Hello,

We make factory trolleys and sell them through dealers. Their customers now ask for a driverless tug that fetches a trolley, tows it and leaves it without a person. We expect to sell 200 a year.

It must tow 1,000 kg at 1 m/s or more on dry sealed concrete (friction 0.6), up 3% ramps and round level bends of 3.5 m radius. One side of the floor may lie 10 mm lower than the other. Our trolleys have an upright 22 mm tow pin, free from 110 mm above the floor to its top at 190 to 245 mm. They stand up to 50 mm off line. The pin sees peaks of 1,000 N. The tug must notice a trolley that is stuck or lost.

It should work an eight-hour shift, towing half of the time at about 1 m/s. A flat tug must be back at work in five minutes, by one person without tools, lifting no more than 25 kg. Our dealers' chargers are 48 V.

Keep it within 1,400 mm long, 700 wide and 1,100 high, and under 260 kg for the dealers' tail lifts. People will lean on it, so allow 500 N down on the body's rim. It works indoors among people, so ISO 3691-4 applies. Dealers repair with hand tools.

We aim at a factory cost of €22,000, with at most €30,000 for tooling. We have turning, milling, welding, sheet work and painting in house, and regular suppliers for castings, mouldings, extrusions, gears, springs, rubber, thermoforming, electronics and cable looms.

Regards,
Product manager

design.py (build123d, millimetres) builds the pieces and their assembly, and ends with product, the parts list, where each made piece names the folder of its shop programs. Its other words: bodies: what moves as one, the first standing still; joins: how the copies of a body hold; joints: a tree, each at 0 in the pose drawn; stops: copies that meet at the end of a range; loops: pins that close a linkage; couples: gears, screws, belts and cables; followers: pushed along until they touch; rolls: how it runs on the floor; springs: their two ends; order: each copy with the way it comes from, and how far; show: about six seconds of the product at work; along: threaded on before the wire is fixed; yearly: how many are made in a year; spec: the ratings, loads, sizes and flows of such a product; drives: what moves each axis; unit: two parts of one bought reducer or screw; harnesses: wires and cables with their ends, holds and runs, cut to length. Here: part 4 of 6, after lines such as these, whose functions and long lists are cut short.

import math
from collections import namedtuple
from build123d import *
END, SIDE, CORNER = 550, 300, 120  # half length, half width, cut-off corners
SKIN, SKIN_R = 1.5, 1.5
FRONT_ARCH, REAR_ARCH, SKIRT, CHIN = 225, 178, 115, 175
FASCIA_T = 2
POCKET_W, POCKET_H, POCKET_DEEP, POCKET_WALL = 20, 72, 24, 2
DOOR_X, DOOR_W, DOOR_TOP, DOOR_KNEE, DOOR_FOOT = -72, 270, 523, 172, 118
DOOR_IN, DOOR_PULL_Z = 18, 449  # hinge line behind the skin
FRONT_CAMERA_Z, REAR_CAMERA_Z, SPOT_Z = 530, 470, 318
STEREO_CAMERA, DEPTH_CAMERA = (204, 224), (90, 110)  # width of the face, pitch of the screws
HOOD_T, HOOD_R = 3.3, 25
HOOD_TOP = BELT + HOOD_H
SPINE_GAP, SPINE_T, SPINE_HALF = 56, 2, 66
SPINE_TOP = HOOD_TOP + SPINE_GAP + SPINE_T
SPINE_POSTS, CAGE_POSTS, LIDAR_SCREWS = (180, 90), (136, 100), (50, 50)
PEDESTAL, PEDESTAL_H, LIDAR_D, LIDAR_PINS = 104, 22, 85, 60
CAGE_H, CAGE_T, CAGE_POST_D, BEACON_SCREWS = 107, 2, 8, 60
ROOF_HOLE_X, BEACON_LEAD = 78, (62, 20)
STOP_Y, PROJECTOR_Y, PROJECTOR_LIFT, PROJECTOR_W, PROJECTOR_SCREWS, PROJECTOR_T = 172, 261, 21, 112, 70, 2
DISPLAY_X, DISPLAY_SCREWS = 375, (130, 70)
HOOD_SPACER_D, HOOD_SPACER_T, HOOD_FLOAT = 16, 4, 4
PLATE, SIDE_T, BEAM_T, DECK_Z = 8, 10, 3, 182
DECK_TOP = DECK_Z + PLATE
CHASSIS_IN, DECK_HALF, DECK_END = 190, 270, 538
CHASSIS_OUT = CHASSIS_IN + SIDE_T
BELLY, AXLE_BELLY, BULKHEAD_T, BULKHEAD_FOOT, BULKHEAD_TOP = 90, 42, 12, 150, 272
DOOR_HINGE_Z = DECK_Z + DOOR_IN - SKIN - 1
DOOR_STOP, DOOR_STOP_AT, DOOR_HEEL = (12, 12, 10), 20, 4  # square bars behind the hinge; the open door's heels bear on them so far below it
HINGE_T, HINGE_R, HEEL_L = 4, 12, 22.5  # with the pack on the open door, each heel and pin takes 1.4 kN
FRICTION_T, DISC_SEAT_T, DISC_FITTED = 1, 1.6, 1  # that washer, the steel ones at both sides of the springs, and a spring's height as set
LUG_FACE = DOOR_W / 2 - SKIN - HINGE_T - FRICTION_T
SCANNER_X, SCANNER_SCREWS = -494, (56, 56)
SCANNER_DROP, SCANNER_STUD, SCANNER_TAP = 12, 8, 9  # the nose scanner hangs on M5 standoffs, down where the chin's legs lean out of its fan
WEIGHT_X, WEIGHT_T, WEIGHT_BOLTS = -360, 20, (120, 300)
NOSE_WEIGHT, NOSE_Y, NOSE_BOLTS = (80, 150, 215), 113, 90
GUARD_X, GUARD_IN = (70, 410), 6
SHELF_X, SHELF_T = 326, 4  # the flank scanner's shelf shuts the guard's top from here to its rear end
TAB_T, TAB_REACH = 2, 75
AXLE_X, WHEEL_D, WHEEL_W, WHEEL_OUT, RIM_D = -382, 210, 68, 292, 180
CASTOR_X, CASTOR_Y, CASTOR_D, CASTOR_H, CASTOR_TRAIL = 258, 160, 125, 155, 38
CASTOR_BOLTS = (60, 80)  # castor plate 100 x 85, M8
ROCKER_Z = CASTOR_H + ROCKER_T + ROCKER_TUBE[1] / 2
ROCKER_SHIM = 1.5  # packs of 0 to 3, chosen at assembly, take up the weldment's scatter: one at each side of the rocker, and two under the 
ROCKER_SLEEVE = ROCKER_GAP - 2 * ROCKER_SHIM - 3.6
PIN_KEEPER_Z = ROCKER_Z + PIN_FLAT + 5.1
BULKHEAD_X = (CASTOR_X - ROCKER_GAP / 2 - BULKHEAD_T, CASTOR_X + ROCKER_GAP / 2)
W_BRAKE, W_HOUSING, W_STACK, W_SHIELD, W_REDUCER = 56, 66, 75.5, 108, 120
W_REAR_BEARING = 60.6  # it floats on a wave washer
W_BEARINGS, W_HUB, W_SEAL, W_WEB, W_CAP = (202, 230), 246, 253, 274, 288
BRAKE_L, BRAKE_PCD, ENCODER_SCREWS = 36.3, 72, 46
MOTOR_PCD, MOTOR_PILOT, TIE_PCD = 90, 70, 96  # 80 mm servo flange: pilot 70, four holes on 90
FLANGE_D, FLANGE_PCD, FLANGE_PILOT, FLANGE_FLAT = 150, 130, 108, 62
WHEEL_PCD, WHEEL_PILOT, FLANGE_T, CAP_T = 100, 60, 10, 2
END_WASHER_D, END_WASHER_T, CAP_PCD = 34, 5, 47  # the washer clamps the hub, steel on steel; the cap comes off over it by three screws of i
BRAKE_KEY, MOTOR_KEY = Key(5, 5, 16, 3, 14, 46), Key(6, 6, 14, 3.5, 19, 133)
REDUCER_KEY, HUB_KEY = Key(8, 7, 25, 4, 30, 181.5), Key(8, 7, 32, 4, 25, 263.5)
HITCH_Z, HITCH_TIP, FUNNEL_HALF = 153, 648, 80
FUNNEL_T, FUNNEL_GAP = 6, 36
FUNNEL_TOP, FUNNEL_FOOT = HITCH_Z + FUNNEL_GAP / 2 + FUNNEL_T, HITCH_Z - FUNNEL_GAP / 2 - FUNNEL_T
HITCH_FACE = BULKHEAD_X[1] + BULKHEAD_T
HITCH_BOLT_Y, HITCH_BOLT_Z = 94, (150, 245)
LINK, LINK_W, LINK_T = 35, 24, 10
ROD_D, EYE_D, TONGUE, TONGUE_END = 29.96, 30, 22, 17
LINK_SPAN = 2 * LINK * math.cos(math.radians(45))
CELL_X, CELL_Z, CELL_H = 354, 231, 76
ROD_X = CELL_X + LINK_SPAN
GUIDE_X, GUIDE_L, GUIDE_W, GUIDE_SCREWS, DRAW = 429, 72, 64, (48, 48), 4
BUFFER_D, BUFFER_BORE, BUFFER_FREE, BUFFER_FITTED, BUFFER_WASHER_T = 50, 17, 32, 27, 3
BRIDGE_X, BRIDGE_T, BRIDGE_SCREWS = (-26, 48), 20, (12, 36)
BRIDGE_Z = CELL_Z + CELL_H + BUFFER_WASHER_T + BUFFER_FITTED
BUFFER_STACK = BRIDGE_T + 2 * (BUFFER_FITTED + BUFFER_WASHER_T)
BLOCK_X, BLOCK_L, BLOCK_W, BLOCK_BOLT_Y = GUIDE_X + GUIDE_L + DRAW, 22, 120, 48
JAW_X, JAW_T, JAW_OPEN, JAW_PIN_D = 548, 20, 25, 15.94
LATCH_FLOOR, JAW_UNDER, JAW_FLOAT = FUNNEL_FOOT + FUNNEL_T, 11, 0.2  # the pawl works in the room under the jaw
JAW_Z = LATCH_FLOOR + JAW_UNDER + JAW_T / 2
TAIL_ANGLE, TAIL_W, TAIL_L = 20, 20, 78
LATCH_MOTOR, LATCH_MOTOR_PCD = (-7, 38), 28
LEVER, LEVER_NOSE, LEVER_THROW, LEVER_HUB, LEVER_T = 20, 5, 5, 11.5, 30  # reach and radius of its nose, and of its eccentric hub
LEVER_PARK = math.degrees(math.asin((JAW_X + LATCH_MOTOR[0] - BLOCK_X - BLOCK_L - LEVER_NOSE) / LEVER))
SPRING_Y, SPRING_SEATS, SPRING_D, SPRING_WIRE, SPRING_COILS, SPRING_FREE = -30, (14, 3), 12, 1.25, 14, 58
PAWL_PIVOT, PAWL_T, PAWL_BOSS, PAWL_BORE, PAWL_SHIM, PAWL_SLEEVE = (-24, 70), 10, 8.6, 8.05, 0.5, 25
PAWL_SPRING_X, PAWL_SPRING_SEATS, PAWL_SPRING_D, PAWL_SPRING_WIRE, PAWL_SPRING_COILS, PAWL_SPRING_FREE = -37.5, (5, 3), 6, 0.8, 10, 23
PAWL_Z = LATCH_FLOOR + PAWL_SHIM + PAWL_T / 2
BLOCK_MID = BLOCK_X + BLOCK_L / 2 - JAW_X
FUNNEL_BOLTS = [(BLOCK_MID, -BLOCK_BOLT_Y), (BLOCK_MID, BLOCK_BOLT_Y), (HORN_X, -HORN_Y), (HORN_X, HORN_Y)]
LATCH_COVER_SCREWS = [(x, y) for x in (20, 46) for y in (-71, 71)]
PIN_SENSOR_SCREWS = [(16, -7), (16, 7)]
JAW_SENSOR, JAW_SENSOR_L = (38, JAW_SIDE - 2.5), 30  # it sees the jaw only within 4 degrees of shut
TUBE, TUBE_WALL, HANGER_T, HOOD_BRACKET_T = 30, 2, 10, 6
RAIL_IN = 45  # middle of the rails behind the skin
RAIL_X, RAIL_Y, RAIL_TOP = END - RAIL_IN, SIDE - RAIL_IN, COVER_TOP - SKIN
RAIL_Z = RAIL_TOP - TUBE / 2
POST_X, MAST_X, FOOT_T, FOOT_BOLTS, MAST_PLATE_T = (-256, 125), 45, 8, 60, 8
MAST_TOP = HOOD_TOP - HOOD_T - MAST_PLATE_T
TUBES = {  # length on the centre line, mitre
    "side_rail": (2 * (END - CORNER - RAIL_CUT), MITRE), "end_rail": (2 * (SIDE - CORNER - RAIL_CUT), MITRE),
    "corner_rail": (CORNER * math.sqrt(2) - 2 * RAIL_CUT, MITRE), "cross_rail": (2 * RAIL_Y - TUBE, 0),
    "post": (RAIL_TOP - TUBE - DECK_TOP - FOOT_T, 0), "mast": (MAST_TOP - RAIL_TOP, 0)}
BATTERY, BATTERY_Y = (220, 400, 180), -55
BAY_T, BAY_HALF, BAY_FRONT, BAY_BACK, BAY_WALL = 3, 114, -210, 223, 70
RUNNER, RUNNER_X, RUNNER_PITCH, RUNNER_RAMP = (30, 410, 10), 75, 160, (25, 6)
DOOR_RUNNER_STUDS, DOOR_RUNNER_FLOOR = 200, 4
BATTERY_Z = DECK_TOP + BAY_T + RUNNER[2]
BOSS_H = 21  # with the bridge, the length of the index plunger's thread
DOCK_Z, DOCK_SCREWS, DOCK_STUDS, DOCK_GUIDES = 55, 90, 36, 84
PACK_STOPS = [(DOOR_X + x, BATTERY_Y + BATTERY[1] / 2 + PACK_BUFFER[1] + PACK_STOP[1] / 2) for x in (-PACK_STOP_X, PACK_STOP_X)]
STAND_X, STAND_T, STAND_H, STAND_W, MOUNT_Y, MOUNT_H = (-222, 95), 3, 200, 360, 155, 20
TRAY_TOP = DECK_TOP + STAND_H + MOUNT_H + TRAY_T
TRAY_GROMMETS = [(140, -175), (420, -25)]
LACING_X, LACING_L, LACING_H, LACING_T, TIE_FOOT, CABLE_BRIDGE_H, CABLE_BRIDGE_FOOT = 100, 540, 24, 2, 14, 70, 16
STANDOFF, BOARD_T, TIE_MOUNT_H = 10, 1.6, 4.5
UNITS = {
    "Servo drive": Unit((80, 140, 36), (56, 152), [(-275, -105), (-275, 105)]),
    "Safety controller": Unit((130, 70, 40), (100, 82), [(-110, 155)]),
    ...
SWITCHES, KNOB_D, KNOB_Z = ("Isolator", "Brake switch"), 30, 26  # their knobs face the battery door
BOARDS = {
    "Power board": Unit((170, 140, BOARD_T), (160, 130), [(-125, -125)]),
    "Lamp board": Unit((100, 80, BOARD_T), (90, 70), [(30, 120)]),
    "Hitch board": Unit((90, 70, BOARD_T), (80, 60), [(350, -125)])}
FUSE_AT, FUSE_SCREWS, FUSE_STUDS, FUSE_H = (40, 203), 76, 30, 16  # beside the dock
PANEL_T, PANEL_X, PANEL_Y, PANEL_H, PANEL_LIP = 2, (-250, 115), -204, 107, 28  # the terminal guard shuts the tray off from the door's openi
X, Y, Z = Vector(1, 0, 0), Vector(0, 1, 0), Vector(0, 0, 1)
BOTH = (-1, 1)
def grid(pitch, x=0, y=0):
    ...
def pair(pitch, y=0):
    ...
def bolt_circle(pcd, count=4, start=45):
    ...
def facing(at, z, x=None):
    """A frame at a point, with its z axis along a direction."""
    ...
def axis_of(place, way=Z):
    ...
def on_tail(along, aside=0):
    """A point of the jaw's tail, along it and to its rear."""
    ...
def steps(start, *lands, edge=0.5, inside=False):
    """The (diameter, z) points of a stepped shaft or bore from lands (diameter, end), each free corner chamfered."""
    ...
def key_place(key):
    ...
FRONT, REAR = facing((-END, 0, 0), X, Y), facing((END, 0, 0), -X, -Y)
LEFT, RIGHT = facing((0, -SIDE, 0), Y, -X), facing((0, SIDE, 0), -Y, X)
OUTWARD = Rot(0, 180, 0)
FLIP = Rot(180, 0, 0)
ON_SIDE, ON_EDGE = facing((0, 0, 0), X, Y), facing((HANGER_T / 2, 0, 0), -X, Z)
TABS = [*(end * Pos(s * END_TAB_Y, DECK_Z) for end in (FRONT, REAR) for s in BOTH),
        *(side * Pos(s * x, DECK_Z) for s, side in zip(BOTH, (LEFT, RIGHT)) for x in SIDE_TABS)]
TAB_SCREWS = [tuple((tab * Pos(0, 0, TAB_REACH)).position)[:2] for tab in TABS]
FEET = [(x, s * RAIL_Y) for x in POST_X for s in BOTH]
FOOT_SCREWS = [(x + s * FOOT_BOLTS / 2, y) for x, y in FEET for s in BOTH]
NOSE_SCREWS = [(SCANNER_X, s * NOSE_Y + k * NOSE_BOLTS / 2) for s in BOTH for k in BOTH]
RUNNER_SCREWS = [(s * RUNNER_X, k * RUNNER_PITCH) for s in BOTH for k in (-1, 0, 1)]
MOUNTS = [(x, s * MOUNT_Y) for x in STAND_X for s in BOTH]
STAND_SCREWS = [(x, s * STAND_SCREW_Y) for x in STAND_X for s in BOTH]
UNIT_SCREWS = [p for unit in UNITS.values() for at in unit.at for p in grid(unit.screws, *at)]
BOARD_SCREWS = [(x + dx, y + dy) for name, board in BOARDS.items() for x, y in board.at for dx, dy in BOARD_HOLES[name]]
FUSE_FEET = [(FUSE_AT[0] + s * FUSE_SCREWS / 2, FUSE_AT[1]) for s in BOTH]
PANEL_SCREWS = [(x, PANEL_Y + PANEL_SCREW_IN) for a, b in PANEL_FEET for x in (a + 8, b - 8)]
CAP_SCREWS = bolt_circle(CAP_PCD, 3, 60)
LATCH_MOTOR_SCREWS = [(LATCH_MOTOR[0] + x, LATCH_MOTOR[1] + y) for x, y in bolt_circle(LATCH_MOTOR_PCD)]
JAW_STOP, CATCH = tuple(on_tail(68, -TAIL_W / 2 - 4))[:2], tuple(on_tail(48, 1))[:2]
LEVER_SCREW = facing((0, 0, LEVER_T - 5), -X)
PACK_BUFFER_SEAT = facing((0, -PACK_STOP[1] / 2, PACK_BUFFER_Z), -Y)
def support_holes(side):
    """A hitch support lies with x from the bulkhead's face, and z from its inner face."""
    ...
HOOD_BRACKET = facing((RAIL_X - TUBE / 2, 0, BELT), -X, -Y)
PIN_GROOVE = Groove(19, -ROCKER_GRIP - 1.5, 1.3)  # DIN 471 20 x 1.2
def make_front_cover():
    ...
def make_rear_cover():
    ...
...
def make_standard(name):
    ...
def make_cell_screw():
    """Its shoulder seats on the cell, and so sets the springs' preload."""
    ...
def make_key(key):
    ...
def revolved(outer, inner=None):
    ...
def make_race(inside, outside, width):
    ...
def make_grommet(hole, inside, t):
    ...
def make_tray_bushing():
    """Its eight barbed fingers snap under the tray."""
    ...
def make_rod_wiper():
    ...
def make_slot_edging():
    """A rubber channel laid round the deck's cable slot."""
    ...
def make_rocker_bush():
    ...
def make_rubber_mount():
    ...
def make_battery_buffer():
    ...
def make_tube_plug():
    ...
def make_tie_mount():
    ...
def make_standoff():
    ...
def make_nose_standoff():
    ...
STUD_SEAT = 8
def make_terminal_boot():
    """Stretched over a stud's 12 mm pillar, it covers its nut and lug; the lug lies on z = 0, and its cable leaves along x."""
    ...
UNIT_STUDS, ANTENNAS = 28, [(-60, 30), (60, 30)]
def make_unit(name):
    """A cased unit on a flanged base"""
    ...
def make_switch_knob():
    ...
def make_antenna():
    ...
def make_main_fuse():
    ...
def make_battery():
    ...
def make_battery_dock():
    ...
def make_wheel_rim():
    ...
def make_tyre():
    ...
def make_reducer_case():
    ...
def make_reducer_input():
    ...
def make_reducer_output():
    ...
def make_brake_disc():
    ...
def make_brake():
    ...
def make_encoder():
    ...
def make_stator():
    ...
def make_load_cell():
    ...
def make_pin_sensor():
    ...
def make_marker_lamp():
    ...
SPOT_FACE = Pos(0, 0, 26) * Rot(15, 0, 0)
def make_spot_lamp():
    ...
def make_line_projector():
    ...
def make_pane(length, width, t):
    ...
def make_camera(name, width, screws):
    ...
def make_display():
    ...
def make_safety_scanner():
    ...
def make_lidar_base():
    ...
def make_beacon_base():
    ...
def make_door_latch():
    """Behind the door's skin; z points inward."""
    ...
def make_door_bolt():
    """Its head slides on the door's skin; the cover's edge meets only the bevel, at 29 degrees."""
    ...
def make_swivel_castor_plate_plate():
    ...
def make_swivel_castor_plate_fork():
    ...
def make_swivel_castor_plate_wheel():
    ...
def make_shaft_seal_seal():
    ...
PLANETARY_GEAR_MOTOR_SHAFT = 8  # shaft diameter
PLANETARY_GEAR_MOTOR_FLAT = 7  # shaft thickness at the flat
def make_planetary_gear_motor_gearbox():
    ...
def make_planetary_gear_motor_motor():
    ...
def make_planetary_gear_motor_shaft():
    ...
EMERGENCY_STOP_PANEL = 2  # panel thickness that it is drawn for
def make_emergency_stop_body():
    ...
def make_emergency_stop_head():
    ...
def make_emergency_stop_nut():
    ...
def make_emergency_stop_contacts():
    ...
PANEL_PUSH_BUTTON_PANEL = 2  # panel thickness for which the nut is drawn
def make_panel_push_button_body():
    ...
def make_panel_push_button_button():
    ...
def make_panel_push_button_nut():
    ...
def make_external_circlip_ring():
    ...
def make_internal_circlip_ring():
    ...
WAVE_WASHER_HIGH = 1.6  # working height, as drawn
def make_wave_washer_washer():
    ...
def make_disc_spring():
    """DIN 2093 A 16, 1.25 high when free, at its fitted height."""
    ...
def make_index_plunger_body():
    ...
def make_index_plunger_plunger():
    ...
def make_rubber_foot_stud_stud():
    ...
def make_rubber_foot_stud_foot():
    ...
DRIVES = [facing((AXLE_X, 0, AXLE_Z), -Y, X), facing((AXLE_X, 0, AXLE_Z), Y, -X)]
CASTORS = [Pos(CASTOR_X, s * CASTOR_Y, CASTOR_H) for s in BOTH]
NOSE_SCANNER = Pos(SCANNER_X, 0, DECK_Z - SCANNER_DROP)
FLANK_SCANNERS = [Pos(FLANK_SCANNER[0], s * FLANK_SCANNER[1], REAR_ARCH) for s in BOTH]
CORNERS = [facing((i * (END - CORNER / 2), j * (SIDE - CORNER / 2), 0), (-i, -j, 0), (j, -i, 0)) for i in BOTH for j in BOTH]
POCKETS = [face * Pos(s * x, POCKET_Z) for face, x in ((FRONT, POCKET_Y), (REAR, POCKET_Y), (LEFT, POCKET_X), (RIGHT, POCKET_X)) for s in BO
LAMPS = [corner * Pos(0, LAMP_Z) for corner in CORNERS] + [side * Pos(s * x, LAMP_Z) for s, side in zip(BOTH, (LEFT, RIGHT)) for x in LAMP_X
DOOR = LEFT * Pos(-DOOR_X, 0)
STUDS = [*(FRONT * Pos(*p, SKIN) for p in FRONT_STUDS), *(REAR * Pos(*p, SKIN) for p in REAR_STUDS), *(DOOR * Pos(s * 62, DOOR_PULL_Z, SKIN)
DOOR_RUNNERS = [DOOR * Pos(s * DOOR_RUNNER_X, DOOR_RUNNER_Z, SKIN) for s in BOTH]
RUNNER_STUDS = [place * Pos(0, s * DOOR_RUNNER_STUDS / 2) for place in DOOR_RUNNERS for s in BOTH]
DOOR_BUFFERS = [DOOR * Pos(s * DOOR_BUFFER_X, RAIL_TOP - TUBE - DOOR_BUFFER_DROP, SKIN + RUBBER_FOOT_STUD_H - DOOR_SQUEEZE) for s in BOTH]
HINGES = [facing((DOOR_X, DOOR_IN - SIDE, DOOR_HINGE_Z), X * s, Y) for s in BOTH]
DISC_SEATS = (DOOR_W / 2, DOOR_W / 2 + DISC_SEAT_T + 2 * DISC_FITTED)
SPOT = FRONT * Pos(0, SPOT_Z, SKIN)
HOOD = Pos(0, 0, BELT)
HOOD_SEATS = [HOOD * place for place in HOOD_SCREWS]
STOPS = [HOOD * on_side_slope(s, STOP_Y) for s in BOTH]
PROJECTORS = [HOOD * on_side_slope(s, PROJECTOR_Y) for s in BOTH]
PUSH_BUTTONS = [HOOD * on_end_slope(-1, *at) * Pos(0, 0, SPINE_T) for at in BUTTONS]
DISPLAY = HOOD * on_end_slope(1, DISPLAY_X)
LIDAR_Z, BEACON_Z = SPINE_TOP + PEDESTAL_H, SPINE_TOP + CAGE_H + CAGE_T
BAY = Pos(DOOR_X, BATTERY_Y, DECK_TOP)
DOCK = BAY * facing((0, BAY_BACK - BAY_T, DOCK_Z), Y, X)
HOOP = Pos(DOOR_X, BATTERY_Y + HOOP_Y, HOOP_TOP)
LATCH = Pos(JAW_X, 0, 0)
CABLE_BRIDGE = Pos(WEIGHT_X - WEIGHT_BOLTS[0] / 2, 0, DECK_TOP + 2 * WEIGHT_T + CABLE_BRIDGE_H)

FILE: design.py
WEIGHT_SEATS = [Pos(x, y, DECK_TOP + 2 * WEIGHT_T + (LACING_T if x < WEIGHT_X else 0)) for x, y in grid(WEIGHT_BOLTS, WEIGHT_X)]  # the front pair on the bridge's feet
ROD_EYE, CELL_EYE, FIXED_EYE = Vector(ROD_X, 0, HITCH_Z), Vector(CELL_X, 0, HITCH_Z + LINK_SPAN), Vector(CELL_X, 0, HITCH_Z)
MID_EYE = (ROD_EYE + CELL_EYE) / 2
LONG_Y, SHORT_Y = ((-y - LINK_T, y) for y in (TONGUE / 2 + 0.2, GUIDE_W / 2 - LINK_T - 0.4))


def spread(points, z, frames=(Location(),), turn=Location()):
    return [frame * Pos(x, y, z) * turn for frame in frames for x, y in points]


def on_axle(w, points=((0, 0),), turn=Location()):
    return spread(points, w, DRIVES, turn)


def lifted(frames, z, turn=Location()):
    return spread([(0, 0)], z, frames, turn)


def along_x(x, z):
    return facing((x, 0, z), X, -Z)


PLACES = {
    "Deck": [Pos(0, 0, DECK_Z)],
    "Side plate": [facing((0, y, 0), -Y, X) for y in (-CHASSIS_IN, CHASSIS_OUT)],
    **{name: [facing((x, 0, 0), X, Y)] for name, x in zip(("Front bulkhead", "Rear bulkhead"), BULKHEAD_X)},
    "Tail plate": [Pos(0, 0, DECK_TOP) * FLIP, Pos(0, 0, DECK_Z)],
    "Axle beam": [Pos(AXLE_X, 0, AXLE_BELLY + 3)],
    "Castor guard": [side * Pos(s * sum(GUARD_X) / 2, (REAR_ARCH + SKIRT) / 2, GUARD_IN) for s, side in zip(BOTH, (LEFT, RIGHT))],
    "Scanner shelf": [Pos(0, 0, REAR_ARCH + SHELF_T) * FLIP, Pos(0, 0, REAR_ARCH)],
    "Door lug": [facing((DOOR_X + s * (LUG_FACE - PLATE / 2) - PLATE / 2, DOOR_IN - SIDE, DOOR_HINGE_Z), X, Y) for s in BOTH],
    "Traction weight": [Pos(WEIGHT_X, 0, DECK_TOP + k * WEIGHT_T) for k in range(2)],
    "Nose weight": [Pos(SCANNER_X, s * NOSE_Y, DECK_TOP) for s in BOTH], "Slot edging": [Pos(AXLE_X, 0, DECK_Z)],
    "Cable bridge": [CABLE_BRIDGE * Rot(0, 0, 90) * FLIP],
    "Rocker plate": [Pos(CASTOR_X, 0, CASTOR_H)],
    "Rocker tube": [facing((CASTOR_X, 0, ROCKER_Z), -Y, X)],
    "Tube plug": [facing((CASTOR_X, s * ROCKER_L / 2, ROCKER_Z), Y * s, X) for s in BOTH],
    "Rocker sleeve": [along_x(CASTOR_X, ROCKER_Z)],
    "Rocker bush": [facing((CASTOR_X + s * ROCKER_SLEEVE / 2, 0, ROCKER_Z), X * s) for s in BOTH],
    "Rocker pin": [along_x(HITCH_FACE, ROCKER_Z)],
    "Rocker shim": [along_x(x, ROCKER_Z) for x in (BULKHEAD_X[1] - ROCKER_SHIM, BULKHEAD_X[0] + BULKHEAD_T, BULKHEAD_X[0] - ROCKER_SHIM, BULKHEAD_X[0] - 2 * ROCKER_SHIM)],
    "Rocker circlip": [along_x(HITCH_FACE + PIN_GROOVE.z + 0.05, ROCKER_Z)],
    "Castor plate": lifted(CASTORS, 0, Rot(0, 0, 90)), **dict.fromkeys(["Castor fork", "Castor wheel"], lifted(CASTORS, 0, Rot(0, 0, 180))),

    "Bearing housing": on_axle(CHASSIS_IN), "Wheel shaft": DRIVES, "Hub": on_axle(W_HUB), "Wheel cap": on_axle(W_CAP), "End washer": on_axle(W_CAP),
    "Inner spacer": on_axle(W_BEARINGS[0] + 16), "Outer spacer": on_axle(W_BEARINGS[0] + 16), "Housing circlip": on_axle(W_HUB + 0.05), "Hub seal": on_axle(W_SEAL + 7, turn=FLIP),
    **dict.fromkeys(["Wheel bearing outer", "Wheel bearing inner"], [drive * Pos(0, 0, w) for drive in DRIVES for w in W_BEARINGS]),
    **dict.fromkeys(["Front motor bearing outer", "Front motor bearing inner"], on_axle(W_SHIELD - 2)),
    **dict.fromkeys(["Rear motor bearing outer", "Rear motor bearing inner"], on_axle(W_REAR_BEARING)), "Wave washer": on_axle(W_REAR_BEARING - WAVE_WASHER_HIGH),
    **dict.fromkeys(["Wheel rim", "Tyre", "Reducer case", "Reducer input", "Reducer output", "Rotor shaft", "Stator", "Brake", "Brake disc", "Encoder"], DRIVES),
    "Rotor": on_axle(W_STACK - 2), "Encoder disc": on_axle(W_BRAKE - BRAKE_L - 8),
    "Front shield": on_axle(W_SHIELD), "Motor housing": on_axle(W_HOUSING), "Rear shield": on_axle(W_BRAKE),
    **{name: on_axle(0, turn=key_place(key)) for name, key in (("Brake key", BRAKE_KEY), ("Motor key", MOTOR_KEY), ("Reducer key", REDUCER_KEY), ("Hub key", HUB_KEY))},

    "Left hitch support": [facing((HITCH_FACE, -GUIDE_W / 2, HITCH_Z), -Y, X)],
    "Right hitch support": [facing((HITCH_FACE, GUIDE_W / 2, HITCH_Z), Y, -X)],
    "Rod guide": [along_x(GUIDE_X, HITCH_Z)], "Linear bush": [along_x(GUIDE_X + GUIDE_LIP[1], HITCH_Z)], "Rod wiper": [along_x(GUIDE_X + GUIDE_LIP[1] + 64, HITCH_Z)],
    "Hitch rod": [along_x(ROD_X, HITCH_Z)], "Hitch block": [Pos(JAW_X + BLOCK_MID, 0, HITCH_Z)],
    "Long link": [facing(MID_EYE + Y * y, Y, X - Z) for y in LONG_Y],
    "Short link": [facing(FIXED_EYE + Y * y, Y, X + Z) for y in SHORT_Y],
    "Needle bearing": [facing(eye + Y * y, Y) for eye, sides in ((ROD_EYE, LONG_Y), (CELL_EYE, LONG_Y), (MID_EYE, SHORT_Y), (FIXED_EYE, SHORT_Y)) for y in sides],
    "Cell shaft": [Pos(CELL_EYE)], "Cell screw": [Pos(CELL_X, 0, CELL_Z + CELL_H + BUFFER_STACK)], "Cell bridge": [Pos(CELL_X, 0, BRIDGE_Z)],
    "Load cell": [Pos(CELL_X, 0, CELL_Z + CELL_H / 2)], "Draw buffer": [Pos(CELL_X, 0, z) for z in (BRIDGE_Z - BUFFER_FITTED, BRIDGE_Z + BRIDGE_T)],
    "Lower funnel plate": lifted([LATCH], FUNNEL_FOOT), "Upper funnel plate": lifted([LATCH], FUNNEL_TOP - FUNNEL_T),
    "Funnel spacer": spread(FUNNEL_BOLTS[2:], LATCH_FLOOR, [LATCH]),
    "Jaw": lifted([LATCH], JAW_Z - JAW_T / 2), "Jaw bush": lifted([LATCH], LATCH_FLOOR), "Jaw pin": lifted([LATCH], FUNNEL_FOOT),
    "Jaw spring": [facing((BLOCK_X + BLOCK_L - SPRING_SEATS[0], SPRING_Y, JAW_Z), X)],
    "Pawl shim": spread([PAWL_PIVOT], LATCH_FLOOR, [LATCH]), "Pawl": lifted([LATCH], PAWL_Z - PAWL_T / 2), "Pawl sleeve": spread([PAWL_PIVOT], LATCH_FLOOR + FUNNEL_GAP - PAWL_SLEEVE, [LATCH]),
    "Pawl spring": [LATCH * facing((PAWL_SPRING_X, BLOCK_W / 2 - PAWL_SPRING_SEATS[0], PAWL_Z), Y)],
    "Release handle": [LATCH * facing(on_tail(TAIL_L) + Z * JAW_Z, on_tail(1))],
    **dict.fromkeys(["Latch gearbox", "Latch motor"], spread([LATCH_MOTOR], FUNNEL_TOP, [LATCH], Rot(0, 0, -90) * FLIP)),
    "Latch motor shaft": spread([LATCH_MOTOR], FUNNEL_TOP, [LATCH], Rot(0, 0, 180 + LEVER_PARK) * FLIP),
    "Latch lever": spread([LATCH_MOTOR], FUNNEL_TOP - 10 - LEVER_T, [LATCH], Rot(0, 0, LEVER_PARK)),
    "Jaw sensor": spread([JAW_SENSOR], JAW_Z + JAW_T / 2 + 1, [LATCH]),
    "Pin sensor": lifted([LATCH], FUNNEL_TOP), "Latch cover": lifted([LATCH], FUNNEL_TOP),

    "Side rail": [facing((0, s * RAIL_Y, RAIL_Z), X, Y * s) for s in BOTH],
    "End rail": [facing((s * RAIL_X, 0, RAIL_Z), Y, X * s) for s in BOTH],
    "Corner rail": [corner * facing((0, RAIL_Z, RAIL_IN), X, -Z) for corner in CORNERS],
    "Cross rail": [facing((s * MAST_X, 0, RAIL_Z), Y, X) for s in BOTH],
    "Post": spread(FEET, DECK_TOP + FOOT_T + TUBES["post"][0] / 2), "Post foot": spread(FEET, DECK_TOP),
    "Mast": spread(pair(2 * MAST_X), (RAIL_TOP + MAST_TOP) / 2), "Mast plate": [Pos(0, 0, MAST_TOP)],
    "Hanger": lifted(POCKETS, 0, ON_EDGE), "Hood bracket": [Rot(0, 0, 180) * HOOD_BRACKET, HOOD_BRACKET],

    "Battery tray": [BAY], "Battery bridge": [HOOP * FLIP], "Battery runner": spread(pair(2 * RUNNER_X), BAY_T, [BAY], ON_SIDE),
    "Runner sleeve": spread(RUNNER_SCREWS, BAY_T, [BAY]), "Battery stop": spread(PACK_STOPS, DECK_Z), "Battery buffer": spread(PACK_STOPS, DECK_Z, turn=PACK_BUFFER_SEAT),
    "Battery": [Pos(DOOR_X, BATTERY_Y, BATTERY_Z)], "Battery dock": [DOCK], "Plunger boss": [HOOP], **dict.fromkeys(["Plunger body", "Plunger pin"], lifted([HOOP], BOSS_H)),
    "Main fuse": [Pos(*FUSE_AT, DECK_TOP) * Rot(0, 0, 90)],
    "Safety scanner": [NOSE_SCANNER, *FLANK_SCANNERS], "Nose standoff": spread(grid(SCANNER_SCREWS), 0, [NOSE_SCANNER]),
    "Tray stand": [facing((x - 25, 0, DECK_TOP), X, Y) for x in STAND_X], "Rubber mount": spread(MOUNTS, DECK_TOP + STAND_H),
    "Electronics tray": [Pos(0, 0, TRAY_TOP) * FLIP], "Tray bushing": spread(TRAY_GROMMETS, TRAY_TOP), "Terminal guard": [facing((0, PANEL_Y, TRAY_TOP), -Y, X)],
    "Lacing bar": [Pos(LACING_X, 0, TRAY_TOP + LACING_H) * FLIP], "Standoff": spread(BOARD_SCREWS, TRAY_TOP),
    **{name: spread(unit.at, TRAY_TOP) for name, unit in UNITS.items()},
    **{name: spread(board.at, TRAY_TOP + STANDOFF) for name, board in BOARDS.items()},
    **{f"{name} knob": spread(UNITS[name].at, TRAY_TOP, turn=facing((0, -UNITS[name].size[1] / 2, KNOB_Z), -Y, X)) for name in SWITCHES},
    "Antenna": spread(ANTENNAS, TRAY_TOP + UNITS["Computer"].size[2], [Pos(*UNITS["Computer"].at[0])]),

    "Front cover": [FRONT], "Rear cover": [REAR], "Left cover": [LEFT], "Right cover": [RIGHT], "Battery door": [DOOR],
    "Door rim": [DOOR * Pos(0, DOOR_TOP - SKIN, SKIN) * Rot(90, 0, 0)],
    "Front fascia": lifted([FRONT], SKIN), "Rear fascia": lifted([REAR], SKIN), "Cover tab": lifted(TABS, SKIN),
    "Weld stud": STUDS + RUNNER_STUDS, "Stud nut": lifted(STUDS, FASCIA_T) + lifted(RUNNER_STUDS, DOOR_RUNNER_FLOOR),
    "Cover pocket": lifted(POCKETS, 0, OUTWARD), "Marker lamp": lifted(LAMPS, 0, OUTWARD),
    "Spot lamp": [SPOT * OUTWARD], "Spot lens": spread(pair(54), 0, [SPOT * OUTWARD * SPOT_FACE]),
    "Stereo camera": [FRONT * Pos(0, FRONT_CAMERA_Z, SKIN + FASCIA_T) * OUTWARD], "Depth camera": [REAR * Pos(0, REAR_CAMERA_Z, SKIN + FASCIA_T) * OUTWARD],
    **dict.fromkeys(["Door latch", "Door bolt"], [DOOR * Pos(0, DOOR_PULL_Z, SKIN)]),
    "Door runner": lifted(DOOR_RUNNERS, 0, ON_SIDE), "Buffer block": lifted(DOOR_BUFFERS, 0, ON_EDGE),
    **dict.fromkeys(["Door buffer", "Door buffer stud"], DOOR_BUFFERS),
    "Door pin": lifted(HINGES, LUG_FACE - PLATE, FLIP), "Friction washer": lifted(HINGES, LUG_FACE),
    "Disc spring": lifted(HINGES, DISC_SEATS[0] + DISC_SEAT_T) + lifted(HINGES, DISC_SEATS[1], FLIP),
    "Hinge plate": [facing((DOOR_X + s * (DOOR_W / 2 - SKIN - HINGE_T / 2) - HINGE_T / 2, DOOR_IN - SIDE, DOOR_HINGE_Z), X, Y) for s in BOTH],
    "Door stop": [facing((DOOR_X + s * LUG_FACE, DOOR_IN - SIDE + DOOR_STOP_AT, DOOR_HINGE_Z - DOOR_HEEL + DOOR_STOP[1] / 2), X * s, Y) for s in BOTH],

    "Hood": [HOOD], "Hood spacer": lifted(HOOD_SEATS, -HOOD_SPACER_T),
    "Spine": [Pos(0, 0, SPINE_TOP - SPINE_T)], "Spine post": spread(grid(SPINE_POSTS), HOOD_TOP), "Spine grommet": [Pos(ROOF_HOLE_X, 0, SPINE_TOP)],
    "Lidar pedestal": [Pos(0, 0, SPINE_TOP)], "Lidar base": [Pos(0, 0, LIDAR_Z)], "Lidar window": [Pos(0, 0, LIDAR_Z + 26)], "Lidar cap": [Pos(0, 0, LIDAR_Z + 56)],
    "Cage post": spread(grid(CAGE_POSTS), SPINE_TOP), "Cage roof": [Pos(0, 0, BEACON_Z - CAGE_T)],
    "Beacon base": [Pos(0, 0, BEACON_Z)], "Beacon lens": [Pos(0, 0, BEACON_Z + 36)],
    **dict.fromkeys(["Stop button body", "Stop button head", "Stop button contacts"], STOPS), "Stop button nut": lifted(STOPS, EMERGENCY_STOP_PANEL - HOOD_T),
    "Projector bracket": PROJECTORS, "Line projector": lifted(PROJECTORS, PROJECTOR_LIFT),
    "Projector lens": lifted(PROJECTORS, PROJECTOR_LIFT, facing((0, -22, 0), -Y, X)), "Projector nut": spread(pair(PROJECTOR_SCREWS), -HOOD_T, PROJECTORS, FLIP),
    "Push button": PUSH_BUTTONS, "Push button cap": PUSH_BUTTONS, "Push button nut": lifted(PUSH_BUTTONS, PANEL_PUSH_BUTTON_PANEL - SPINE_T),
    "Display": lifted([DISPLAY], SPINE_T), "Display glass": lifted([DISPLAY], SPINE_T + 9),
}
LUGS = {  # the unit, the foot of its stud, and the way that the cable leaves
    "plus": ("Battery dock", (DOCK_STUDS / 2, 0, 6), X), "minus": ("Battery dock", (-DOCK_STUDS / 2, 0, 6), -Y),
    **{f"{name}_{side}": lug for side, s in (("in", 1), ("out", -1)) for name, lug in (
        ("fuse", ("Main fuse", (0, s * FUSE_STUDS / 2, FUSE_H), Y * s)), ("switch", ("Isolator", (s * UNIT_STUDS / 2, 0, UNITS["Isolator"].size[2]), X * s)),
        ("contactor", ("Contactor", (0, s * UNIT_STUDS / 2, UNITS["Contactor"].size[2]), -X)))}}
PLACES["Terminal boot"] = [PLACES[unit][0] * facing(Vector(foot) + Z * STUD_SEAT, Z, out) for unit, foot, out in LUGS.values()]


def on_rail(name, n, along, face=None):
    """A rail, and a frame on its inner face or on another."""
    place = PLACES[name][n - 1]
    face = face or axis_of(place, -X)
    return f"{name}-{n}", facing((place * Pos(0, 0, along)).position + face * TUBE / 2, face, axis_of(place))


TIE_MOUNTS = {  # what each sticks to, and its frame, with x along the loom
    **{name: ("Deck-1", facing((x, y, DECK_TOP), Z, way)) for name, x, y, way in (("dock", 20, 230, X), ("corner", 122, 135, Y), ("deck", 122, 25, Y), ("riser", 125, -85, Y))},
    **{name: ("Electronics tray-1", facing((x, y, TRAY_TOP), Z, way)) for name, x, y, way in (("drives", -305, 0, X), ("scanner", -205, 60, Y), ("safety", -165, 50, Y),
                                                                                                ("brakes", -262, -13, X), ("relays", -222, -45, Y))},
    "arch": ("Side plate-2", facing((CASTOR_X + 20, CHASSIS_OUT, BULKHEAD_TOP - 14), Y, X)), "edge": ("Electronics tray-1", facing((35, 200, TRAY_TOP), Z, X)),
    "bridge": ("Cable bridge-1", CABLE_BRIDGE), "cell": ("Cell bridge-1", facing((CELL_X + BRIDGE_X[1], -12, BRIDGE_Z + BRIDGE_T / 2), X, Z)),
    "f1": on_rail("Side rail", 2, -120), "f2": on_rail("Side rail", 2, -225), "f3": on_rail("Side rail", 2, -360),
    "f4": on_rail("Corner rail", 2, 0), "f5": on_rail("Corner rail", 1, 0), "f6": on_rail("Side rail", 1, -340),
    **{f"{name}{n}": on_rail("Side rail", n, x) for n in (1, 2) for name, x in (("post", 160), ("side", 275), ("tail", 395))},
    "n1": on_rail("Side rail", 2, 200, -Z), "n2": on_rail("Side rail", 2, 310, -Z),
    "crest": ("Hood-1", Pos(-180, 0, HOOD_TOP - HOOD_T) * FLIP)}
PLACES["Tie mount"] = [place for _, place in TIE_MOUNTS.values()]

FASTENERS = {  # a screw without a lock nut goes in with thread locker
    "Drive bolt": ("ISO4762 M10x20", on_axle(CHASSIS_OUT + FLANGE_T, bolt_circle(FLANGE_PCD))),
    "Reducer screw": ("ISO4762 M6x30", on_axle(CHASSIS_OUT + FLANGE_T, bolt_circle(MOTOR_PCD, start=0))),
    "Shield screw": ("ISO4762 M5x16", on_axle(W_SHIELD + 5.5, bolt_circle(MOTOR_PCD, start=0), FLIP)),
    "Tie screw": ("ISO4762 M5x60", on_axle(W_BRAKE, bolt_circle(TIE_PCD), FLIP)),
    "Brake screw": ("ISO4762 M4x45", on_axle(W_BRAKE - BRAKE_L, bolt_circle(BRAKE_PCD, 3, 270), FLIP)),
    "Encoder screw": ("ISO4762 M3x8", on_axle(W_BRAKE - BRAKE_L - 2, pair(ENCODER_SCREWS), FLIP)),
    "Wheel bolt": ("ISO4017 M10x20", on_axle(W_WEB + 6, bolt_circle(WHEEL_PCD))),
    "Hub screw": ("ISO10642 M10x30", on_axle(W_CAP + END_WASHER_T)),
    "Wheel cap screw": ("ISO7380 M4x10", on_axle(W_CAP + CAP_T, CAP_SCREWS)),
    "Castor screw": ("ISO4762 M8x16", spread(grid(CASTOR_BOLTS), -3, CASTORS, FLIP)),
    "Pin keeper screw": ("ISO4762 M6x10", [along_x(HITCH_FACE, PIN_KEEPER_Z)]),
    "Hitch bolt": ("ISO4762 M12x20", [facing((HITCH_FACE + PLATE, s * HITCH_BOLT_Y, z), X) for s in BOTH for z in HITCH_BOLT_Z]),
    "Support screw": ("ISO4762 M8x16", [PLACES[name][0] * Pos(h.at) for name, s in (("Left hitch support", -1), ("Right hitch support", 1)) for h in support_holes(s)[:-1]]),
    "Eye dowel": ("ISO8734 10x50", [facing(eye - Y * 25, Y) for eye in (ROD_EYE, CELL_EYE)]),
    "Middle dowel": ("ISO8734 10x70", [facing(MID_EYE - Y * 35, Y)]),
    "Pivot dowel": ("ISO8734 10x80", [facing(FIXED_EYE - Y * 40, Y)]),
    "Block dowel": ("ISO2338 8x35", [Pos(JAW_X + BLOCK_MID, 0, LATCH_FLOOR)]),
    "Jaw stop": ("ISO2338 8x45", spread([JAW_STOP], FUNNEL_FOOT, [LATCH])),
    "Pawl dowel": ("ISO8734 8x45", spread([PAWL_PIVOT], FUNNEL_FOOT, [LATCH])),
    "Catch pin": ("ISO8734 8x30", spread([CATCH], JAW_Z + JAW_T / 2, [LATCH], FLIP)),
    "Lever dowel": ("ISO8734 8x20", spread([LATCH_MOTOR], FUNNEL_FOOT, [LATCH])),  # the lever's lower bearing
    "Jaw sensor nut": ("ISO4035 M8x1", spread([JAW_SENSOR], FUNNEL_TOP, [LATCH]) + spread([JAW_SENSOR], FUNNEL_TOP - FUNNEL_T, [LATCH], FLIP)),
    "Buffer washer": ("ISO7093 M16", [Pos(CELL_X, 0, CELL_Z + CELL_H + z) for z in (0, BUFFER_STACK - BUFFER_WASHER_T)]),
    "Cell lock nut": ("ISO4035 M12", [Pos(CELL_X, 0, CELL_Z - 6)]),
    "Funnel bolt": ("ISO4762 M8x60", spread(FUNNEL_BOLTS, FUNNEL_TOP, [LATCH])),
    "Funnel nut": ("ISO7040 M8", spread(FUNNEL_BOLTS, FUNNEL_FOOT, [LATCH], FLIP)),
    "Latch motor screw": ("ISO4762 M3x10", spread(LATCH_MOTOR_SCREWS, FUNNEL_TOP - FUNNEL_T, [LATCH], FLIP)),
    "Pin sensor screw": ("ISO4762 M3x16", spread(PIN_SENSOR_SCREWS, FUNNEL_TOP + 10, [LATCH])),

    "Latch cover screw": ("ISO7380 M4x8", spread(LATCH_COVER_SCREWS, FUNNEL_TOP + SKIN, [LATCH])),
    "Scanner screw": ("ISO4762 M5x16", spread(grid(SCANNER_SCREWS), SCANNER_DROP + PLATE, [NOSE_SCANNER])),
    "Shelf screw": ("ISO4762 M5x12", spread(grid(SCANNER_SCREWS), SHELF_T, FLANK_SCANNERS)),
    "Weight washer": ("ISO7093 M8", WEIGHT_SEATS),
    "Weight bolt": ("ISO4762 M8x55", lifted(WEIGHT_SEATS, WASHERS["ISO7093 M8"][2])),
    "Nose bolt": ("ISO4762 M12x25", spread(NOSE_SCREWS, DECK_Z, turn=FLIP)),
    "Runner screw": ("ISO7380 M6x16", spread(RUNNER_SCREWS, BAY_T + 5, [BAY])),
    "Dock screw": ("ISO4762 M5x12", spread(pair(DOCK_SCREWS), BAY_T, [DOCK])),
    "Fuse screw": ("ISO4762 M4x12", spread(FUSE_FEET, DECK_TOP + 4)),
    "Stand screw": ("ISO4762 M6x10", spread(STAND_SCREWS, DECK_TOP + STAND_T)),
    "Mount nut": ("ISO7040 M6", spread(MOUNTS, DECK_TOP + STAND_H - STAND_T, turn=FLIP)),
    "Tray nut": ("ISO7040 M6", spread(MOUNTS, TRAY_TOP)),
    "Unit screw": ("ISO4762 M4x8", spread(UNIT_SCREWS, TRAY_TOP + 3) + spread(pair(LACING_L + 2 * TIE_FOOT), TRAY_TOP + LACING_T, [Pos(LACING_X, 0)])),
    "Guard screw": ("ISO4762 M4x8", spread(PANEL_SCREWS, TRAY_TOP + PANEL_T)),
    "Board screw": ("ISO4762 M3x6", spread(BOARD_SCREWS, TRAY_TOP + STANDOFF + BOARD_T)),
    "Frame bolt": ("ISO4762 M8x16", spread(FOOT_SCREWS, DECK_TOP + FOOT_T)),
    "Spine bolt": ("ISO4762 M6x70", spread(grid(SPINE_POSTS), SPINE_TOP)),
    "Hood washer": ("ISO7093 M6", lifted(HOOD_SEATS, SPINE_T)),
    "Hood screw": ("ISO7380 M6x16", lifted(HOOD_SEATS, SPINE_T + WASHERS["ISO7093 M6"][2])),
    "Lidar dowel": ("ISO2338 4x16", spread([(0, s * LIDAR_PINS / 2) for s in BOTH], LIDAR_Z - 11)),
    "Lidar screw": ("ISO4762 M4x30", spread(grid(LIDAR_SCREWS), SPINE_TOP - SPINE_T, turn=FLIP)),
    "Cage screw": ("ISO7380 M4x10", spread(grid(CAGE_POSTS), SPINE_TOP - SPINE_T, turn=FLIP) + spread(grid(CAGE_POSTS), BEACON_Z)),
    "Beacon screw": ("ISO7380 M4x10", spread([(0, s * BEACON_SCREWS / 2) for s in BOTH], BEACON_Z - CAGE_T, turn=FLIP)),
    "Display screw": ("ISO7380 M4x8", spread(grid(DISPLAY_SCREWS), 0, [DISPLAY], FLIP)),
    "Bracket screw": ("ISO7380 M5x12", spread(pair(PROJECTOR_SCREWS), PROJECTOR_T, PROJECTORS)),
    "Tilt screw": ("ISO7380 M5x10", [place * facing((s * (PROJECTOR_W / 2 + PROJECTOR_T), 0, PROJECTOR_LIFT), X * s) for place in PROJECTORS for s in BOTH]),
    "Camera screw": ("ISO7380 M4x8", spread(pair(STEREO_CAMERA[1], FRONT_CAMERA_Z), SKIN, [FRONT], OUTWARD) + spread(pair(DEPTH_CAMERA[1], REAR_CAMERA_Z), SKIN, [REAR], OUTWARD)),
    "Hinge washer": ("ISO7089 M8", [place for seat in DISC_SEATS for place in lifted(HINGES, seat)]),
    "Hinge nut": ("ISO7040 M8", lifted(HINGES, DISC_SEATS[1] + DISC_SEAT_T)),
    "Lamp nut": ("ISO4035 M12", lifted(LAMPS, SKIN) + lifted([SPOT], FASCIA_T)),
    "Tab screw": ("ISO4762 M6x8", spread(TAB_SCREWS, DECK_Z - TAB_T, turn=FLIP)),
    "Pocket screw": ("ISO7380 M5x8", lifted(POCKETS, POCKET_DEEP - POCKET_WALL, OUTWARD)),
}
PLACES.update({name: places for name, (_, places) in FASTENERS.items()})
PLACES["Lever set screw"] = [PLACES["Latch lever"][0] * LEVER_SCREW * Pos(0, 0, PLANETARY_GEAR_MOTOR_FLAT - PLANETARY_GEAR_MOTOR_SHAFT / 2 + 6)]


def copies(name, piece=None):
    piece = piece or make_standard(FASTENERS[name][0])
    return [place * piece for place in PLACES[name]]


if __name__ == "__main__":
    assembly = Compound(children=[
        *copies("Deck", make_deck()),  # Deck
        *copies("Side plate", make_side_plate()),  # Side plate
        *copies("Front bulkhead", make_front_bulkhead()),  # Front bulkhead
        *copies("Rear bulkhead", make_rear_bulkhead()),  # Rear bulkhead
        *copies("Tail plate", make_tail_plate()),  # Tail plate
        *copies("Axle beam", make_axle_beam()),  # Axle beam
        *copies("Castor guard", make_castor_guard()),  # Castor guard
        *copies("Scanner shelf", make_scanner_shelf()),  # Scanner shelf
        *copies("Door lug", make_door_lug()),  # Door lug
        *copies("Traction weight", make_traction_weight()),  # Traction weight
        *copies("Nose weight", make_nose_weight()),  # Nose weight
        *copies("Slot edging", make_slot_edging()),  # Slot edging
        *copies("Cable bridge", make_cable_bridge()),  # Cable bridge
        *copies("Rocker plate", make_rocker_plate()),  # Rocker plate
        *copies("Rocker tube", make_rocker_tube()),  # Rocker tube
        *copies("Tube plug", make_tube_plug()),  # Tube plug
        *copies("Rocker sleeve", make_rocker_sleeve()),  # Rocker sleeve
        *copies("Rocker bush", make_rocker_bush()),  # Rocker bush
        *copies("Rocker pin", make_rocker_pin()),  # Rocker pin
        *copies("Rocker shim", ring(20.1, 28, ROCKER_SHIM)),  # Rocker shim
        *copies("Rocker circlip", make_external_circlip_ring()),  # Rocker circlip
        *copies("Castor plate", make_swivel_castor_plate_plate()),  # Castor plate
        *copies("Castor fork", make_swivel_castor_plate_fork()),  # Castor fork
        *copies("Castor wheel", make_swivel_castor_plate_wheel()),  # Castor wheel
        *copies("Bearing housing", make_bearing_housing()),  # Bearing housing
        *copies("Wheel shaft", make_wheel_shaft()),  # Wheel shaft
        *copies("Hub", make_hub()),  # Hub
        *copies("Wheel cap", make_wheel_cap()),  # Wheel cap
        *copies("End washer", make_end_washer()),  # End washer
        *copies("Inner spacer", make_inner_spacer()),  # Inner spacer
        *copies("Outer spacer", make_outer_spacer()),  # Outer spacer
        *copies("Housing circlip", make_internal_circlip_ring()),  # Housing circlip
        *copies("Hub seal", make_shaft_seal_seal()),  # Hub seal
        *copies("Wheel bearing outer", make_race(40.4, 62, 16)),  # Wheel bearing outer
        *copies("Wheel bearing inner", make_race(30, 40.3, 16)),  # Wheel bearing inner
        *copies("Front motor bearing outer", make_race(27.1, 42, 12)),  # Front motor bearing outer
        *copies("Front motor bearing inner", make_race(20, 27, 12)),  # Front motor bearing inner
        *copies("Rear motor bearing outer", make_race(20.5, 32, 9)),  # Rear motor bearing outer
        *copies("Rear motor bearing inner", make_race(15, 20.4, 9)),  # Rear motor bearing inner
        *copies("Wave washer", make_wave_washer_washer()),  # Wave washer
        *copies("Wheel rim", make_wheel_rim()),  # Wheel rim
        *copies("Tyre", make_tyre()),  # Tyre
        *copies("Reducer case", make_reducer_case()),  # Reducer case
        *copies("Reducer input", make_reducer_input()),  # Reducer input
        *copies("Reducer output", make_reducer_output()),  # Reducer output
        *copies("Rotor shaft", make_rotor_shaft()),  # Rotor shaft
        *copies("Stator", make_stator()),  # Stator
        *copies("Brake", make_brake()),  # Brake
        *copies("Brake disc", make_brake_disc()),  # Brake disc
        *copies("Encoder", make_encoder()),  # Encoder
        *copies("Rotor", make_race(51, 61.8, 27)),  # Rotor
        *copies("Encoder disc", ring(8, 26, 4)),  # Encoder disc
        *copies("Front shield", make_front_shield()),  # Front shield
        *copies("Motor housing", make_motor_housing()),  # Motor housing
        *copies("Rear shield", make_rear_shield()),  # Rear shield
        *copies("Brake key", make_key(BRAKE_KEY)),  # Brake key
        *copies("Motor key", make_key(MOTOR_KEY)),  # Motor key
        *copies("Reducer key", make_key(REDUCER_KEY)),  # Reducer key
        *copies("Hub key", make_key(HUB_KEY)),  # Hub key
        *copies("Left hitch support", make_left_hitch_support()),  # Left hitch support
        *copies("Right hitch support", make_right_hitch_support()),  # Right hitch support
        *copies("Rod guide", make_rod_guide()),  # Rod guide
        *copies("Linear bush", make_race(30.03, GUIDE_BORE - 0.04, 64)),  # Linear bush
        *copies("Rod wiper", make_rod_wiper()),  # Rod wiper
        *copies("Hitch rod", make_hitch_rod()),  # Hitch rod
        *copies("Hitch block", make_hitch_block()),  # Hitch block
        *copies("Long link", make_long_link()),  # Long link
        *copies("Short link", make_short_link()),  # Short link
        *copies("Needle bearing", make_race(10.04, 14.03, 10)),  # Needle bearing
        *copies("Cell shaft", make_cell_shaft()),  # Cell shaft
        *copies("Cell bridge", make_cell_bridge()),  # Cell bridge
        *copies("Load cell", make_load_cell()),  # Load cell
        *copies("Draw buffer", ring(BUFFER_BORE, BUFFER_D, BUFFER_FITTED)),  # Draw buffer
        *copies("Lower funnel plate", make_lower_funnel_plate()),  # Lower funnel plate
        *copies("Upper funnel plate", make_upper_funnel_plate()),  # Upper funnel plate
        *copies("Funnel spacer", make_funnel_spacer()),  # Funnel spacer
        *copies("Jaw", make_jaw()),  # Jaw
        *copies("Jaw bush", make_jaw_bush()),  # Jaw bush
        *copies("Jaw pin", make_jaw_pin()),  # Jaw pin
        *copies("Jaw spring", make_jaw_spring()),  # Jaw spring
        *copies("Pawl", make_pawl()),  # Pawl
        *copies("Pawl spring", make_pawl_spring()),  # Pawl spring
        *copies("Pawl shim", ring(8.1, 14, PAWL_SHIM)),  # Pawl shim
        *copies("Pawl sleeve", ring(8.2, 14, PAWL_SLEEVE)),  # Pawl sleeve
        *copies("Release handle", make_release_handle()),  # Release handle
        *copies("Latch gearbox", make_planetary_gear_motor_gearbox()),  # Latch gearbox
        *copies("Latch motor", make_planetary_gear_motor_motor()),  # Latch motor
        *copies("Latch motor shaft", make_planetary_gear_motor_shaft()),  # Latch motor shaft
        *copies("Latch lever", make_latch_lever()),  # Latch lever
        *copies("Pin sensor", make_pin_sensor()),  # Pin sensor
        *copies("Jaw sensor", ring(0, 8, JAW_SENSOR_L)),  # Jaw sensor
        *copies("Latch cover", make_latch_cover()),  # Latch cover
        *copies("Side rail", make_side_rail()),  # Side rail
        *copies("End rail", make_end_rail()),  # End rail
        *copies("Corner rail", make_corner_rail()),  # Corner rail
        *copies("Cross rail", make_cross_rail()),  # Cross rail
        *copies("Post", make_post()),  # Post
        *copies("Post foot", make_post_foot()),  # Post foot
        *copies("Mast", make_mast()),  # Mast
        *copies("Mast plate", make_mast_plate()),  # Mast plate
        *copies("Hanger", make_hanger()),  # Hanger
        *copies("Hood bracket", make_hood_bracket()),  # Hood bracket
        *copies("Battery tray", make_battery_tray()),  # Battery tray
        *copies("Battery bridge", make_battery_bridge()),  # Battery bridge
        *copies("Battery runner", make_battery_runner()),  # Battery runner
        *copies("Runner sleeve", ring(6.2, 8, 5)),  # Runner sleeve
        *copies("Battery", make_battery()),  # Battery
        *copies("Battery dock", make_battery_dock()),  # Battery dock
        *copies("Battery stop", make_battery_stop()),  # Battery stop
        *copies("Battery buffer", make_battery_buffer()),  # Battery buffer
        *copies("Plunger boss", make_plunger_boss()),  # Plunger boss
        *copies("Plunger body", make_index_plunger_body()),  # Plunger body
        *copies("Plunger pin", make_index_plunger_plunger()),  # Plunger pin
        *copies("Main fuse", make_main_fuse()),  # Main fuse
        *copies("Safety scanner", make_safety_scanner()),  # Safety scanner
        *copies("Nose standoff", make_nose_standoff()),  # Nose standoff
        *copies("Tray stand", make_tray_stand()),  # Tray stand
        *copies("Rubber mount", make_rubber_mount()),  # Rubber mount
        *copies("Electronics tray", make_electronics_tray()),  # Electronics tray
        *copies("Tray bushing", make_tray_bushing()),  # Tray bushing
        *copies("Lacing bar", make_lacing_bar()),  # Lacing bar
        *copies("Terminal guard", make_terminal_guard()),  # Terminal guard
        *copies("Terminal boot", make_terminal_boot()),  # Terminal boot
        *copies("Standoff", make_standoff()),  # Standoff
        *copies("Servo drive", make_unit("Servo drive")),  # Servo drive
        *copies("Safety controller", make_unit("Safety controller")),  # Safety controller
        *copies("Computer", make_unit("Computer")),  # Computer
        *copies("Network switch", make_unit("Network switch")),  # Network switch
        *copies("Inertial sensor", make_unit("Inertial sensor")),  # Inertial sensor
        *copies("Contactor", make_unit("Contactor")),  # Contactor
        *copies("Isolator", make_unit("Isolator")),  # Isolator
        *copies("Brake switch", make_unit("Brake switch")),  # Brake switch
        *copies("Brake chopper", make_unit("Brake chopper")),  # Brake chopper
        *copies("Standby battery", make_unit("Standby battery")),  # Standby battery
        *copies("Power board", make_power_board()),  # Power board
        *copies("Lamp board", make_lamp_board()),  # Lamp board
        *copies("Hitch board", make_hitch_board()),  # Hitch board
        *copies("Isolator knob", make_switch_knob()),  # Isolator knob
        *copies("Brake switch knob", make_switch_knob()),  # Brake switch knob
        *copies("Antenna", make_antenna()),  # Antenna
        *copies("Front cover", make_front_cover()),  # Front cover
        *copies("Rear cover", make_rear_cover()),  # Rear cover
        *copies("Left cover", make_left_cover()),  # Left cover
        *copies("Right cover", make_right_cover()),  # Right cover
        *copies("Battery door", make_battery_door()),  # Battery door
        *copies("Door rim", make_door_rim()),  # Door rim
        *copies("Hinge plate", make_hinge_plate()),  # Hinge plate
        *copies("Front fascia", make_front_fascia()),  # Front fascia
        *copies("Rear fascia", make_rear_fascia()),  # Rear fascia
        *copies("Cover tab", make_cover_tab()),  # Cover tab
        *copies("Weld stud", revolved(steps(0, (5.5, 1), (4, 10), edge=0))),  # Weld stud
        *copies("Stud nut", make_nut(4, 7, 4.5, 10)),  # Stud nut
        *copies("Cover pocket", make_cover_pocket()),  # Cover pocket
        *copies("Marker lamp", make_marker_lamp()),  # Marker lamp
        *copies("Spot lamp", make_spot_lamp()),  # Spot lamp
        *copies("Spot lens", revolved([(38, 0), (38, 4, 3)])),  # Spot lens
        *copies("Stereo camera", make_camera("Stereo camera", *STEREO_CAMERA)),  # Stereo camera
        *copies("Depth camera", make_camera("Depth camera", *DEPTH_CAMERA)),  # Depth camera
        *copies("Door latch", make_door_latch()),  # Door latch
        *copies("Door bolt", make_door_bolt()),  # Door bolt
        *copies("Door pin", make_door_pin()),  # Door pin
        *copies("Friction washer", ring(8.4, 16, FRICTION_T)),  # Friction washer
        *copies("Disc spring", make_disc_spring()),  # Disc spring
        *copies("Door stop", make_door_stop()),  # Door stop
        *copies("Door runner", make_door_runner()),  # Door runner
        *copies("Buffer block", make_buffer_block()),  # Buffer block
        *copies("Door buffer", make_rubber_foot_stud_foot()),  # Door buffer
        *copies("Door buffer stud", make_rubber_foot_stud_stud()),  # Door buffer stud
        *copies("Hood", make_hood()),  # Hood
        *copies("Hood spacer", ring(6.4, HOOD_SPACER_D, HOOD_SPACER_T)),  # Hood spacer
        *copies("Spine", make_spine()),  # Spine
        *copies("Spine post", make_spine_post()),  # Spine post
        *copies("Spine grommet", make_grommet(25, 19, SPINE_T)),  # Spine grommet
        *copies("Lidar pedestal", make_lidar_pedestal()),  # Lidar pedestal
        *copies("Lidar base", make_lidar_base()),  # Lidar base
        *copies("Lidar window", ring(0, LIDAR_D - 5, 30)),  # Lidar window
        *copies("Lidar cap", revolved([(LIDAR_D, 0), (LIDAR_D, 18, 4)])),  # Lidar cap
        *copies("Cage post", make_cage_post()),  # Cage post
        *copies("Cage roof", make_cage_roof()),  # Cage roof
        *copies("Beacon base", make_beacon_base()),  # Beacon base
        *copies("Beacon lens", revolved([(58, 0), (54, 32, 14)])),  # Beacon lens
        *copies("Stop button body", make_emergency_stop_body()),  # Stop button body
        *copies("Stop button head", make_emergency_stop_head()),  # Stop button head
        *copies("Stop button contacts", make_emergency_stop_contacts()),  # Stop button contacts
        *copies("Stop button nut", make_emergency_stop_nut()),  # Stop button nut
        *copies("Projector bracket", make_projector_bracket()),  # Projector bracket
        *copies("Line projector", make_line_projector()),  # Line projector
        *copies("Projector lens", make_pane(100, 26, 6)),  # Projector lens
        *copies("Projector nut", make_nut(5, 8, 5, 11.8)),  # Projector nut
        *copies("Push button", make_panel_push_button_body()),  # Push button
        *copies("Push button cap", make_panel_push_button_button()),  # Push button cap
        *copies("Push button nut", make_panel_push_button_nut()),  # Push button nut
        *copies("Display", make_display()),  # Display
        *copies("Display glass", make_pane(152, 90, 1)),  # Display glass
        *copies("Tie mount", make_tie_mount()),  # Tie mount
        *copies("Drive bolt"),  # Drive bolt
        *copies("Reducer screw"),  # Reducer screw
        *copies("Shield screw"),  # Shield screw
        *copies("Tie screw"),  # Tie screw
        *copies("Brake screw"),  # Brake screw
        *copies("Encoder screw"),  # Encoder screw
        *copies("Wheel bolt"),  # Wheel bolt
        *copies("Hub screw"),  # Hub screw
        *copies("Wheel cap screw"),  # Wheel cap screw
        *copies("Castor screw"),  # Castor screw
        *copies("Pin keeper screw"),  # Pin keeper screw
        *copies("Hitch bolt"),  # Hitch bolt
        *copies("Support screw"),  # Support screw
        *copies("Eye dowel"),  # Eye dowel
        *copies("Middle dowel"),  # Middle dowel
        *copies("Pivot dowel"),  # Pivot dowel
        *copies("Block dowel"),  # Block dowel
        *copies("Jaw stop"),  # Jaw stop
        *copies("Lever dowel"),  # Lever dowel
        *copies("Pawl dowel"),  # Pawl dowel
        *copies("Catch pin"),  # Catch pin
        *copies("Jaw sensor nut"),  # Jaw sensor nut
        *copies("Buffer washer"),  # Buffer washer
        *copies("Cell screw", make_cell_screw()),  # Cell screw
        *copies("Cell lock nut"),  # Cell lock nut
        *copies("Funnel bolt"),  # Funnel bolt
        *copies("Funnel nut"),  # Funnel nut
        *copies("Latch motor screw"),  # Latch motor screw
        *copies("Pin sensor screw"),  # Pin sensor screw
        *copies("Latch cover screw"),  # Latch cover screw
        *copies("Scanner screw"),  # Scanner screw
        *copies("Shelf screw"),  # Shelf screw
        *copies("Weight washer"),  # Weight washer
        *copies("Weight bolt"),  # Weight bolt
        *copies("Nose bolt"),  # Nose bolt
        *copies("Runner screw"),  # Runner screw
        *copies("Dock screw"),  # Dock screw
        *copies("Fuse screw"),  # Fuse screw
        *copies("Stand screw"),  # Stand screw
        *copies("Mount nut"),  # Mount nut
        *copies("Tray nut"),  # Tray nut
        *copies("Unit screw"),  # Unit screw
        *copies("Guard screw"),  # Guard screw
        *copies("Board screw"),  # Board screw
        *copies("Frame bolt"),  # Frame bolt
        *copies("Spine bolt"),  # Spine bolt
        *copies("Hood washer"),  # Hood washer
        *copies("Hood screw"),  # Hood screw
        *copies("Lidar dowel"),  # Lidar dowel
        *copies("Lidar screw"),  # Lidar screw
        *copies("Cage screw"),  # Cage screw
        *copies("Beacon screw"),  # Beacon screw
        *copies("Display screw"),  # Display screw
        *copies("Bracket screw"),  # Bracket screw
        *copies("Tilt screw"),  # Tilt screw
        *copies("Camera screw"),  # Camera screw
        *copies("Hinge washer"),  # Hinge washer
        *copies("Hinge nut"),  # Hinge nut
        *copies("Lamp nut"),  # Lamp nut
        *copies("Tab screw"),  # Tab screw
